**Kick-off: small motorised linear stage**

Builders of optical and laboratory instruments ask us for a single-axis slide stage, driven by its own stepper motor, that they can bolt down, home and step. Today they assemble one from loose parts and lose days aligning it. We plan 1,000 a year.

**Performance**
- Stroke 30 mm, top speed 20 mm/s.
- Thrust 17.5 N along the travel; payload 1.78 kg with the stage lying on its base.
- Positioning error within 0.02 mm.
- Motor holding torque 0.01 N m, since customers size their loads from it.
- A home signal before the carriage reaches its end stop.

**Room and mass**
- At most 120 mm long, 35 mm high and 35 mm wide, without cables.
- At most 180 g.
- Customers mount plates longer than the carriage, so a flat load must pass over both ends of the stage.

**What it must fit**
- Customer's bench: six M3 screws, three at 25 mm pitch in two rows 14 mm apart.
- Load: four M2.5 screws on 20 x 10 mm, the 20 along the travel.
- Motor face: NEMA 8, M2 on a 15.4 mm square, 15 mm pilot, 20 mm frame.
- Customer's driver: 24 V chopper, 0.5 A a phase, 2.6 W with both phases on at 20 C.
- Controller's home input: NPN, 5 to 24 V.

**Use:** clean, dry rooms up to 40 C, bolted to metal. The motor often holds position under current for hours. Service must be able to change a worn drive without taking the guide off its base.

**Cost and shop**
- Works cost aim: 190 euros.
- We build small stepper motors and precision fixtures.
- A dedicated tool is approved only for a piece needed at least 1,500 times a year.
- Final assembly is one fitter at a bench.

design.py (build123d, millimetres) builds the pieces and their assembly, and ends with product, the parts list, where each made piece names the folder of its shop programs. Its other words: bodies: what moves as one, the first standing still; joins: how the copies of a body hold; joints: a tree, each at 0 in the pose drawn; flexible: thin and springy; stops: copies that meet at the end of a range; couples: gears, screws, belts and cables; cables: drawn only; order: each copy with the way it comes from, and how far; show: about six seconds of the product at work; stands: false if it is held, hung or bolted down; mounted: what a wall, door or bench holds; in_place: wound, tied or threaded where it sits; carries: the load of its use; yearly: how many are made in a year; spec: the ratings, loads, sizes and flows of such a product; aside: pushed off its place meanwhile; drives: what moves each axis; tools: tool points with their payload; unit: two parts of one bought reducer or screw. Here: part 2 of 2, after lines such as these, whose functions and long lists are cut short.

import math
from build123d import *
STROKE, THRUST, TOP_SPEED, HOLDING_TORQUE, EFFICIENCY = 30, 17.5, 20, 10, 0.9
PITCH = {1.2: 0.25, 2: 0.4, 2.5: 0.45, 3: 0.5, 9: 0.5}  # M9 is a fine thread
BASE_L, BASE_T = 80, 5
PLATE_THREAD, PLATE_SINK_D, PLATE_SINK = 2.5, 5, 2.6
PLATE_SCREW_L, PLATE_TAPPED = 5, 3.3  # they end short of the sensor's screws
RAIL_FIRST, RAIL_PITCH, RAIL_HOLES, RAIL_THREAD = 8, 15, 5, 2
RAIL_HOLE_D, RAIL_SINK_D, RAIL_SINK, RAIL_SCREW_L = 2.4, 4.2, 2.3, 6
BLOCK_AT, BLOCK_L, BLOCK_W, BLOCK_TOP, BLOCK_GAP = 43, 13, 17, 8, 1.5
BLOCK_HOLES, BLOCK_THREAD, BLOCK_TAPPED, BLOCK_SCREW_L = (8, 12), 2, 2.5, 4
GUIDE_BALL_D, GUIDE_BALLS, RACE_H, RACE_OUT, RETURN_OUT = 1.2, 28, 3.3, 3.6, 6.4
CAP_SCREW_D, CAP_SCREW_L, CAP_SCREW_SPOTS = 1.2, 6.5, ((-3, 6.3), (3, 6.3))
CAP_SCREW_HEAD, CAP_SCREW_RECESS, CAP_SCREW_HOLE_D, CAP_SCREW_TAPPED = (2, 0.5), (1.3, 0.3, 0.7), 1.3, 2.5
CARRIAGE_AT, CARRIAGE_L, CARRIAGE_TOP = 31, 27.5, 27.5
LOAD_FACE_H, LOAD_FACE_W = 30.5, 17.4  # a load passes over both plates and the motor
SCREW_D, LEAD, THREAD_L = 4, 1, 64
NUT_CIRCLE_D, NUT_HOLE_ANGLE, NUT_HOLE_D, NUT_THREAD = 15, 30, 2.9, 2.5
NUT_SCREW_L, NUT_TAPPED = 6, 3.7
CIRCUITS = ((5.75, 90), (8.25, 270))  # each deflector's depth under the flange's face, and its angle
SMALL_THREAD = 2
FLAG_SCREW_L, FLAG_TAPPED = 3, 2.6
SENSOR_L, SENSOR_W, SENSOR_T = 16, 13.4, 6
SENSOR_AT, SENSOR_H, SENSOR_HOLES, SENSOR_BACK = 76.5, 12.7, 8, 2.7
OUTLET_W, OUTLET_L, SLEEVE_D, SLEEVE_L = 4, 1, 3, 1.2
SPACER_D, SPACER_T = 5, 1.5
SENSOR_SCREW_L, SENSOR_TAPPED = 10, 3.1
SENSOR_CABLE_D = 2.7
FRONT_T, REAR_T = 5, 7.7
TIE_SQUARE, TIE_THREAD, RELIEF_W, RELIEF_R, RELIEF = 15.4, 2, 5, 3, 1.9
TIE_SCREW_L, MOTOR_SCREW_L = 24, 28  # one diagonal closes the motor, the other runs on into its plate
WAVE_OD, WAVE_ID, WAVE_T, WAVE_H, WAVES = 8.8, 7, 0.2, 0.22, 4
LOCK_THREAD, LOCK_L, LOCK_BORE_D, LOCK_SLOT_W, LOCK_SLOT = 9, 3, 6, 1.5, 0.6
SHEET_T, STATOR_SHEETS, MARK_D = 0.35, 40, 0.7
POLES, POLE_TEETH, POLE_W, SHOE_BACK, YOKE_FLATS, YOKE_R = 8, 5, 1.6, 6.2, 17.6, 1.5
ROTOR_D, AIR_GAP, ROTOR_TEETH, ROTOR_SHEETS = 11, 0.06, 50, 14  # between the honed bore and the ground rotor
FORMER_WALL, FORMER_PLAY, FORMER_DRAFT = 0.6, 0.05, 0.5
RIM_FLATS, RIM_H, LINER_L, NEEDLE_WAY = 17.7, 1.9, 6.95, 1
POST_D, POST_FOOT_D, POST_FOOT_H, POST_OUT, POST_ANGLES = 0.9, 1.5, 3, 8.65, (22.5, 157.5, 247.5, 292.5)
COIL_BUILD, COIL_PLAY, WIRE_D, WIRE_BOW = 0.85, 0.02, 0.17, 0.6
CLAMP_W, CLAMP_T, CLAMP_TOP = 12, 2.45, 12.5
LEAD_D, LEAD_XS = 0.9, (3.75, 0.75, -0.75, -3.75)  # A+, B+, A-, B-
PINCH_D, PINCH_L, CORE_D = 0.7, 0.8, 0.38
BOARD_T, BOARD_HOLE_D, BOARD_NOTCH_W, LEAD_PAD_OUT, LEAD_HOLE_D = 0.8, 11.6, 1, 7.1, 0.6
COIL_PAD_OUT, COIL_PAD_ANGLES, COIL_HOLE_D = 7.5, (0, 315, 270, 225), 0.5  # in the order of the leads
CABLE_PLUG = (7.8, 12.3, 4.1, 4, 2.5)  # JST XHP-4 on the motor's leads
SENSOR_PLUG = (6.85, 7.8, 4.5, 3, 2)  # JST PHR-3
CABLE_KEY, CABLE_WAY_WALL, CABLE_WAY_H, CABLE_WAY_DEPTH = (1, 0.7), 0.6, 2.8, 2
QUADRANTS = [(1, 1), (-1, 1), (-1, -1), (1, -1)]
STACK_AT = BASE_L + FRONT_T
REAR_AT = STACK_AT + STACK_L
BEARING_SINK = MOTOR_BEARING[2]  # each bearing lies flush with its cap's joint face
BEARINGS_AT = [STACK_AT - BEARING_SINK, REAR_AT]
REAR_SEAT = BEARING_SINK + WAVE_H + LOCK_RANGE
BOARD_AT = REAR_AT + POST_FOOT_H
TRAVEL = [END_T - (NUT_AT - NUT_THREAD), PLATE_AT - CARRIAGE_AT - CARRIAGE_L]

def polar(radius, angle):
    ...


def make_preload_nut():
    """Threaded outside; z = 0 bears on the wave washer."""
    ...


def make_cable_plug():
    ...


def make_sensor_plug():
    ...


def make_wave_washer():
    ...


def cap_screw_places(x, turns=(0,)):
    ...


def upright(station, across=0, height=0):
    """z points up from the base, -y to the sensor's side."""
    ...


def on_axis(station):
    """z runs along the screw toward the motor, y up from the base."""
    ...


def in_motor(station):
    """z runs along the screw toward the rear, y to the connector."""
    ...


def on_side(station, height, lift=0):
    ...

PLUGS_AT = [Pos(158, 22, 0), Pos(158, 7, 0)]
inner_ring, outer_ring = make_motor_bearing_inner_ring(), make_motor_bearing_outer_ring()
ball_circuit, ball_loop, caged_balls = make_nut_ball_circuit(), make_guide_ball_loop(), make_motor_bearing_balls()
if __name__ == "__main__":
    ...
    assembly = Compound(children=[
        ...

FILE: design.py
        *[in_motor(x) * inner_ring for x in BEARINGS_AT],  # Motor bearing inner ring
        *[in_motor(x) * outer_ring for x in BEARINGS_AT],  # Motor bearing outer ring
        *[in_motor(x) * caged_balls for x in BEARINGS_AT],  # Motor bearing balls
        in_motor(REAR_AT + BEARING_SINK) * make_wave_washer(),  # Wave washer-1
        in_motor(REAR_AT + BEARING_SINK + WAVE_H) * make_preload_nut(),  # Preload nut-1
        PLUGS_AT[0] * make_cable_plug(),  # Cable plug-1
        PLUGS_AT[1] * make_sensor_plug(),  # Sensor plug-1
    ])


def copies(piece, last, first=1):
    return [f"{piece}-{k}" for k in range(first, last + 1)]


def one_by_one(names, way, travel):
    return [{"put": [name], "from": way, "travel": travel} for name in names]


def point(place, x=0, y=0, z=0):
    return [round(v, 3) for v in (place * Pos(x, y, z)).position]


def female(thread, start, end):
    return {"male": False, "d": thread, "pitch": PITCH[thread], "from": start, "to": end}


def male(thread, length):
    return [{"male": True, "d": thread, "pitch": PITCH[thread], "from": [0, 0, 0], "to": [0, 0, -length]}]


REAR, FRONT, UP, DOWN, SIDE = [1, 0, 0], [-1, 0, 0], [0, 1, 0], [0, -1, 0], [0, 0, 1]
GUIDE = "profile rail and carriage miniature 7, standard, 70 long, 0.98 kN"
BALL_SCREW = "ball screw and nut 4 x 1, thread 64 long, 0.63 kN, accuracy C5, axial play 0.005 at most"
SENSOR = "fork light barrier, 5 mm gap, NPN, 5 to 24 V, 15 mA, with cable"
ANODISED = {"material": "aluminium 6061-T6", "finish": "#20222b anodised aluminium"}
STAINLESS = {"material": "stainless steel 304", "finish": "stainless steel"}
BLACKENED = {"material": "steel", "finish": "blackened steel"}
BEARING_STEEL = {"material": "bearing steel", "finish": "ground steel"}
NYLON = {"material": "PA6", "finish": "#e4e4d8 plastic"}
STATOR, ROTOR = copies("Stator lamination", STATOR_SHEETS), copies("Rotor lamination", 2 * ROTOR_SHEETS)
FRONT_PACK, REAR_PACK = ROTOR[:ROTOR_SHEETS], ROTOR[ROTOR_SHEETS:]
RUNNER = ["Guide block-1", *copies("Guide end cap", 2), *copies("Guide wiper", 2), *copies("Guide cap screw", 4), *copies("Guide ball loop", 2)]
NUT = ["Ball nut-1", *copies("Nut deflector", len(CIRCUITS)), *copies("Nut ball circuit", len(CIRCUITS))]
NUT_RUN_OUT = {name: [-10 * LEAD, 0, 0] for name in NUT}  # ten turns along the screw, clear of the carriage
FRONT_BEARING, REAR_BEARING = [[f"Motor bearing {part}-{k}" for part in ("inner ring", "outer ring", "balls")] for k in (1, 2)]

# The leads arch over the motor's rear: (station, level above the floor) from the clamp outward.
LEAD_FINISHES = ["#b0182c plastic", "#2fa060 plastic", "#d85a78 plastic", "#a8dcc0 plastic"]
LEAD_ARCHES = [[(103.3, 25.2), (107, 25.9), (118, 25.9)], [(103.5, 25.8), (109.5, 28.3), (117, 30.2)],
               [(103.8, 25.7), (111, 28.2), (117, 30)], [(103, 24.9), (108, 27.2), (116, 30.5)]]
LEAD_WAYS = (1, 3, 2, 4)  # of the plug, which runs A+, A-, B+, B-
LEAD_FALL, LEAD_SPREAD = [(134, 25), (146, 8)], 1.5
SENSOR_CABLE_WAY = [[98, 12.3, 24.2], [116, 12.2, 21.7], [133, 9, 11]]
CORE_FINISHES = ["brown plastic", "blue plastic", "black plastic"]
PHASES = [(7.2, (0, 90, 180, 270)), (7.7, (315, 405, 495, 585))]  # radius of the links, and the poles in series


def cable(diameter, finish, points, start, end):
    ways = [start, *[list((Vector(b) - Vector(a)).normalized()) for a, b in zip(points, points[2:])], end]
    return {"d": diameter, "finish": finish, "through": [["frame", spot, way] for spot, way in zip(points, ways)]}


def plug_way(place, plug, way):
    _, _, height, ways, pitch = plug
    return point(place, CABLE_WAY_DEPTH, ((ways + 1) / 2 - way) * pitch, height / 2)


def motor_leads():
    for x, way, finish, arch in zip(LEAD_XS, LEAD_WAYS, LEAD_FINISHES, LEAD_ARCHES):
        stripped, outlet = [point(in_motor(REAR_AT), x, y, CLAMP_T) for y in (RIM_FLATS / 2, CLAMP_TOP)]
        yield cable(CORE_D, "tin", [point(in_motor(BOARD_AT), x, LEAD_PAD_OUT, BOARD_T), stripped], FRONT, SIDE)
        end = plug_way(PLUGS_AT[0], CABLE_PLUG, way)
        fall = [[station, end[1], z + LEAD_SPREAD * (way % 2)] for station, z in LEAD_FALL]
        lead = cable(LEAD_D, finish, [outlet, *[[station, outlet[1], z] for station, z in arch], *fall, [end[0] - 3, *end[1:]], end], SIDE, REAR)
        yield {**lead, "through": [["frame", stripped, SIDE], *lead["through"]]}


def sensor_cable():
    start = point(on_side(SENSOR_AT, SENSOR_H, SPACER_T), SENSOR_BACK + OUTLET_L + SLEEVE_L, 0, SENSOR_T / 2)
    sheath_end = point(PLUGS_AT[1], -9, 0, SENSOR_PLUG[2] / 2)
    yield cable(SENSOR_CABLE_D, "black rubber", [start, *SENSOR_CABLE_WAY, sheath_end], REAR, REAR)
    for way, finish in enumerate(CORE_FINISHES, 1):
        yield cable(LEAD_D, finish, [sheath_end, plug_way(PLUGS_AT[1], SENSOR_PLUG, way)], REAR, REAR)


def winding_wires():
    coil_end = FORMER_WALL + COIL_PLAY + COIL_BUILD
    for angle in COIL_PAD_ANGLES:  # each end runs to its pad in a slack bow
        pole = in_motor(REAR_AT) * Rot(0, 0, angle) * Pos(COIL_PAD_OUT, 0)
        bow = [(-2 * WIRE_BOW, coil_end), (-WIRE_BOW, coil_end + WIRE_BOW), (0, POST_FOOT_H), (0, POST_FOOT_H + BOARD_T)]
        yield cable(WIRE_D, "copper", [point(pole, 0, y, z) for y, z in bow], REAR, REAR)
    for radius, poles in PHASES:
        for first, last in zip(poles, poles[1:]):
            link = [point(in_motor(STACK_AT - coil_end - lift), *polar(radius, first + (last - first) * k / 6))
                    for k, lift in enumerate((0, 0.4, 0.4, 0.4, 0.4, 0.4, 0))]
            yield cable(WIRE_D, "copper", link, *[list((Vector(b) - Vector(a)).normalized()) for a, b in (link[:2], link[-2:])])


product = {
    "name": "NEMA 8 ball screw linear stage, 30 mm stroke",
    "yearly": 1000,
    "pieces": {
        "Base": {"folder": "base", **ANODISED},
        "End plate": {"folder": "end_plate", **ANODISED},
        "Motor plate": {"folder": "motor_plate", **ANODISED},
        "Carriage": {"folder": "carriage", **ANODISED},
        "Front cap": {"folder": "front_cap", **ANODISED},
        "Rear cap": {"folder": "rear_cap", **ANODISED, "threads": [female(LOCK_THREAD, [0, 0, -REAR_T], [0, 0, -REAR_SEAT])]},
        "Flag": {"folder": "flag", "material": "steel DC01", "finish": "blackened steel"},
        "Sensor spacer": {"folder": "sensor_spacer", "material": "stainless steel 303", "finish": "stainless steel"},
        "Stator lamination": {"folder": "stator_lamination", "material": "electrical steel M270-35A", "finish": "blackened steel"},
        "Rotor lamination": {"folder": "rotor_lamination", "material": "electrical steel M270-35A", "finish": "grey steel"},
        "Rotor shaft": {"folder": "rotor_shaft", "material": "stainless steel 303", "finish": "stainless steel"},
        "Preload nut": {"folder": "preload_nut", "material": "brass C360", "finish": "brass", "threads": [
            {"male": True, "d": LOCK_THREAD, "pitch": PITCH[LOCK_THREAD], "from": [0, 0, 0], "to": [0, 0, LOCK_L]}]},
        "Coil former": {"folder": "coil_former", **NYLON},  # the heat-stabilised grade for class B windings, 130 C
        "Lead clamp": {"folder": "lead_clamp", **NYLON},
        "Connector board": {"folder": "connector_board", "material": "FR4", "finish": "green plastic"},
        "Coil": {"bought": "stepper motor winding, 33 turns of enamelled copper wire 0.15, 0.5 A", "material": "copper", "finish": "copper", "grams": 0.21},
        "Rotor magnet": {"bought": "NdFeB ring magnet 10 x 5.55 x 1.5, bore +0.05/0, 150 C grade, axially magnetised, for a stepper motor rotor", "material": "NdFeB", "finish": "nickel", "grams": 0.61},
        "Cable plug": {"bought": "crimp plug JST XHP-4, 3 A, with four leads 320 long", **NYLON, "grams": 0.5},
        "Sensor plug": {"bought": "crimp plug JST PHR-3, 2 A", **NYLON, "grams": 0.25},
        "Wave washer": {"bought": "wave spring washer for bearing 684, 8.8 x 7 x 0.2, free height 0.31, 30 N at 0.22", "material": "spring steel", "finish": "blackened steel", "grams": 0.04, "flexible": True},
        "Motor bearing inner ring": {"bought": "ball bearing 684ZZ 4 x 9 x 4", **BEARING_STEEL, "grams": 0.3},
        "Motor bearing outer ring": {"bought": "ball bearing 684ZZ 4 x 9 x 4", **BEARING_STEEL, "grams": 0.58},
        "Motor bearing balls": {"bought": "ball bearing 684ZZ 4 x 9 x 4", **BEARING_STEEL, "grams": 0.12},
        "End bearing balls": {"bought": "ball bearing MR83ZZ 3 x 8 x 3", **BEARING_STEEL, "grams": 0.07},
        "End bearing inner ring": {"bought": "ball bearing MR83ZZ 3 x 8 x 3", **BEARING_STEEL, "grams": 0.2},
        "End bearing outer ring": {"bought": "ball bearing MR83ZZ 3 x 8 x 3", **BEARING_STEEL, "grams": 0.5},
        "Guide rail": {"bought": GUIDE, **BEARING_STEEL, "grams": 15.4},
        "Guide block": {"bought": GUIDE, **BEARING_STEEL, "grams": 8.5, "threads": [
            female(BLOCK_THREAD, [x, y, BLOCK_TOP], [x, y, BLOCK_TOP - BLOCK_TAPPED])
            for x, y in [(a * BLOCK_HOLES[0] / 2, b * BLOCK_HOLES[1] / 2) for a, b in QUADRANTS]] + [
            female(CAP_SCREW_D, point(place), point(place, z=-CAP_SCREW_TAPPED)) for place in cap_screw_places(BLOCK_L / 2, (0, 180))]},
        "Guide ball loop": {"bought": GUIDE, **BEARING_STEEL, "grams": 0.2},
        "Guide cap screw": {"bought": GUIDE, **STAINLESS, "grams": 0.07, "threads": male(CAP_SCREW_D, CAP_SCREW_L)},
        "Guide end cap": {"bought": GUIDE, "material": "acetal (POM)", "finish": "black plastic", "grams": 0.45},
        "Guide wiper": {"bought": GUIDE, "material": "rubber NBR", "finish": "black rubber", "grams": 0.1},
        "Ball screw": {"bought": BALL_SCREW, "material": "bearing steel", "finish": "bright steel", "grams": 6.6},
        "Ball nut": {"bought": BALL_SCREW, "material": "bearing steel", "finish": "grey steel", "grams": 9.4},
        "Nut deflector": {"bought": BALL_SCREW, "material": "acetal (POM)", "finish": "#2a78c8 plastic", "grams": 0.03},
        "Nut ball circuit": {"bought": BALL_SCREW, **BEARING_STEEL, "grams": 0.03},
        "Home sensor": {"bought": SENSOR, "material": "PBT", "finish": "#26262c plastic", "grams": 2},
        "Sensor lamp": {"bought": SENSOR, "material": "PC", "finish": "#a01818 plastic", "grams": 0.01},
        "Plate screw": {"bought": f"ISO4762 M{PLATE_THREAD}x{PLATE_SCREW_L}", **STAINLESS},
        "Nut screw": {"bought": f"ISO4762 M{NUT_THREAD}x{NUT_SCREW_L}", **STAINLESS},
        "Rail screw": {"bought": f"ISO4762 M{RAIL_THREAD}x{RAIL_SCREW_L}", **BLACKENED},
        "Block screw": {"bought": f"ISO4762 M{BLOCK_THREAD}x{BLOCK_SCREW_L}", **STAINLESS},
        "Flag screw": {"bought": f"ISO7045 M{SMALL_THREAD}x{FLAG_SCREW_L}", **BLACKENED},
        "Sensor screw": {"bought": f"ISO7045 M{SMALL_THREAD}x{SENSOR_SCREW_L}", **BLACKENED},
        "Tie screw": {"bought": f"pan head screw JIS B1111 M{TIE_THREAD}x{TIE_SCREW_L}, cross recess", **BLACKENED, "grams": 0.5,
                      "threads": male(TIE_THREAD, TIE_SCREW_L)},
        "Motor screw": {"bought": f"pan head screw JIS B1111 M{TIE_THREAD}x{MOTOR_SCREW_L}, cross recess", **BLACKENED, "grams": 0.6,
                        "threads": male(TIE_THREAD, MOTOR_SCREW_L)},
    },
    "bodies": {
        "frame": ["Base-1"],
        "carriage": ["Carriage-1", *RUNNER, *NUT, "Flag-1", *copies("Block screw", 4), *copies("Nut screw", 4), *copies("Flag screw", 2)],
        "rotor": ["Rotor shaft-1", "Ball screw-1", *ROTOR, "Rotor magnet-1",
                  *copies("Motor bearing inner ring", 2), *copies("Motor bearing balls", 2), "End bearing inner ring-1"],
    },
    "joins": [
        *[[a, b, "press"] for pack in (STATOR, FRONT_PACK, REAR_PACK) for a, b in zip(pack, pack[1:])],  # interlocked by their pegs
        ["Ball screw-1", "Rotor shaft-1", "glue"],
        *[[name, "Rotor shaft-1", "glue"] for name in [*ROTOR, "Rotor magnet-1"]],
        *[[name, "Rotor shaft-1", "press"] for name in copies("Motor bearing inner ring", 2)],
        ["End bearing outer ring-1", "End plate-1", "glue"],
        ["Preload nut-1", "Rear cap-1", "glue"],  # thread locker keeps its setting
        ["Connector board-1", "Coil former-2", "glue"],  # on the four posts
        ["Lead clamp-1", "Lead clamp-2", "glue"],
    ],
    "joints": [
        {"name": "travel", "type": "slide", "on": "frame", "moves": "carriage", "at": point(upright(BLOCK_AT, 0, BASE_T + RACE_H)), "axis": REAR, "range": TRAVEL},
        {"name": "rotor", "type": "hinge", "on": "frame", "moves": "rotor", "at": point(on_axis(STACK_AT)), "axis": REAR},
    ],
    "stops": [
        {"joint": "travel", "at": TRAVEL[0], "between": ["Nut screw-3", "End plate-1"]},
        {"joint": "travel", "at": TRAVEL[1], "between": ["Carriage-1", "Motor plate-1"]},
    ],
    "couples": [{"follows": "rotor", "drive": "travel", "ratio": -360 / LEAD, "between": ["Ball screw-1", "Ball nut-1"], "unit": True}],
    "drives": [{"joint": "travel", "by": ["Coil-1", "Rotor magnet-1"], "rated": THRUST, "speed": TOP_SPEED,
                "peak": int(2 * math.pi * EFFICIENCY * HOLDING_TORQUE / LEAD), "brake": False}],
    "tools": [{"on": "Carriage-1", "at": point(upright(CARRIAGE_AT + CARRIAGE_L / 2, 0, LOAD_FACE_H)), "payload_kg": round(THRUST / 9.81, 2)}],
    # Motor rail: an outside chopper driver on 12 to 24 V, 0.5 A a phase. Cable plug-1, four leads and Connector board-1
    #   take it to the coils; way 1 A+ red, 2 A- red and white, 3 B+ green, 4 B- green and white.
    # Sensor rail: 5 to 24 V, 15 mA from the controller, by Sensor plug-1 and the black cable: brown plus, blue ground,
    #   black to the controller's home input (NPN); the unused white core ends at the sheath.
    # The controller homes at 2 mm a second, and its soft limits keep the carriage off the plates.
    # There is no brake, encoder or stop button: the controller's stop circuit cuts the driver, and an upright load may then sink.
    "cables": [*motor_leads(), *sensor_cable(), *winding_wires()],
    # Every screw goes in with thread locker.
    "order": [
        # The dies stack the three packs. The stator pack is then faced, and honed through.
        {"group": "stator pack", "steps": [{"put": STATOR[:1]}, *one_by_one(STATOR[1:], REAR, 2)]},
        {"group": "front pack", "steps": [{"put": FRONT_PACK[:1]}, *one_by_one(FRONT_PACK[1:], REAR, 2)]},
        {"group": "rear pack", "steps": [{"put": REAR_PACK[:1]}, *one_by_one(REAR_PACK[1:], FRONT, 2)]},
        {"group": "stator", "steps": [
            {"put": ["@stator pack"]},
            {"put": ["Coil former-1"], "from": FRONT, "travel": 10},
            {"put": ["Coil former-2"], "from": REAR, "travel": 10},
            *[{"put": [coil], "in_place": "wound"} for coil in copies("Coil", POLES)],
            {"put": ["Connector board-1"], "from": REAR, "travel": 6},  # with the leads soldered in
        ]},
        {"group": "rotor", "steps": [
            {"put": ["Rotor shaft-1"]},
            *one_by_one(["@front pack", "Rotor magnet-1", "@rear pack"], REAR, 22),
            # The rotor is ground on the shaft's centres, washed and magnetised before the bearings go on.
            {"put": FRONT_BEARING, "from": FRONT, "travel": 9},
            {"put": REAR_BEARING, "from": REAR, "travel": 6},
        ]},
        {"group": "drive", "steps": [
            {"put": ["Front cap-1"]},
            {"put": ["@stator"], "from": REAR, "travel": 6},
            {"put": ["@rotor"], "from": REAR, "travel": 28},
            *one_by_one(["Wave washer-1", *copies("Lead clamp", 2)], REAR, 8),
            {"put": ["Rear cap-1"], "from": REAR, "travel": 10},
            {"put": copies("Tie screw", 2), "from": REAR, "travel": 26},
            {"put": ["Motor plate-1"], "from": FRONT, "travel": 5},
            {"put": copies("Motor screw", 2), "from": REAR, "travel": 30},
            {"put": ["Preload nut-1"], "from": REAR, "travel": 5},
            # The screw is bonded in on the bench and its run-out checked, 0.02 at the journal. The drive is fitted and changed as one.
            {"put": ["Ball screw-1", *NUT], "from": FRONT, "travel": 24},
        ]},
        {"group": "end support", "steps": [
            {"put": ["End plate-1"]},
            {"put": ["End bearing outer ring-1", "End bearing inner ring-1", "End bearing balls-1"], "from": REAR, "travel": 5},
        ]},
        {"put": ["Base-1"]},
        {"put": ["Guide rail-1", *RUNNER], "from": UP, "travel": 10},
        {"put": ["Rail screw-1", "Rail screw-2", "Rail screw-5"], "from": UP, "travel": 12},
        {"put": ["Rail screw-3", "Rail screw-4"], "from": UP, "travel": 12, "aside": {name: [TRAVEL[0], 0, 0] for name in RUNNER}},
        {"put": ["@drive"], "from": UP, "travel": 25},  # its plate is pushed against the shoulder's end and the abutment
        {"put": copies("Plate screw", 4, 3), "from": DOWN, "travel": 10},
        {"put": ["Carriage-1"], "from": UP, "travel": 20, "aside": NUT_RUN_OUT},
        {"put": copies("Block screw", 4), "from": UP, "travel": 22, "aside": NUT_RUN_OUT},
        {"put": copies("Nut screw", 4), "from": FRONT, "travel": 8},  # tightened with the carriage at the motor end
        {"put": ["@end support"], "from": FRONT, "travel": 8},  # while its compound is wet; that sets with the carriage at the far end
        {"put": copies("Plate screw", 2), "from": DOWN, "travel": 10},
        {"put": ["Flag-1"], "from": SIDE, "travel": 6},
        {"put": copies("Flag screw", 2), "from": SIDE, "travel": 6},
        {"put": copies("Sensor spacer", 2), "from": SIDE, "travel": 6},
        {"put": ["Home sensor-1", "Sensor lamp-1"], "from": SIDE, "travel": 8},
        {"put": copies("Sensor screw", 2), "from": SIDE, "travel": 12},
        {"put": ["Cable plug-1", "Sensor plug-1"], "from": SIDE, "travel": 6},
    ],
    "show": [
        {"move": {"travel": 11}, "seconds": 0.9},
        {"move": {"travel": -19}, "seconds": 1.8},
        {"move": {"travel": -9}, "seconds": 0.8},
        {"move": {"travel": 1}, "seconds": 0.8},
        {"move": {"travel": 11}, "seconds": 0.8},
        {"move": {"travel": 0}, "seconds": 0.9},
    ],
    "stands": False,
    "mounted": ["Base-1"],
    "carries": [{"on": ["Carriage-1"], "newtons": THRUST, "way": DOWN}],
    "spec": {"grams": 160, "volts": 24, "watts": 2.6,
             "mates": [["Base-1", "M3"], ["Carriage-1", "M2.5"], ["Motor plate-1", "NEMA 8"]],
             "loads": [{"on": "Carriage-1", "newtons": THRUST, "way": REAR}],
             "work": [{"drive": "rotor", "by": "motor", "out": "travel", "travel": STROKE, "newtons": THRUST, "rated": HOLDING_TORQUE}]},
}
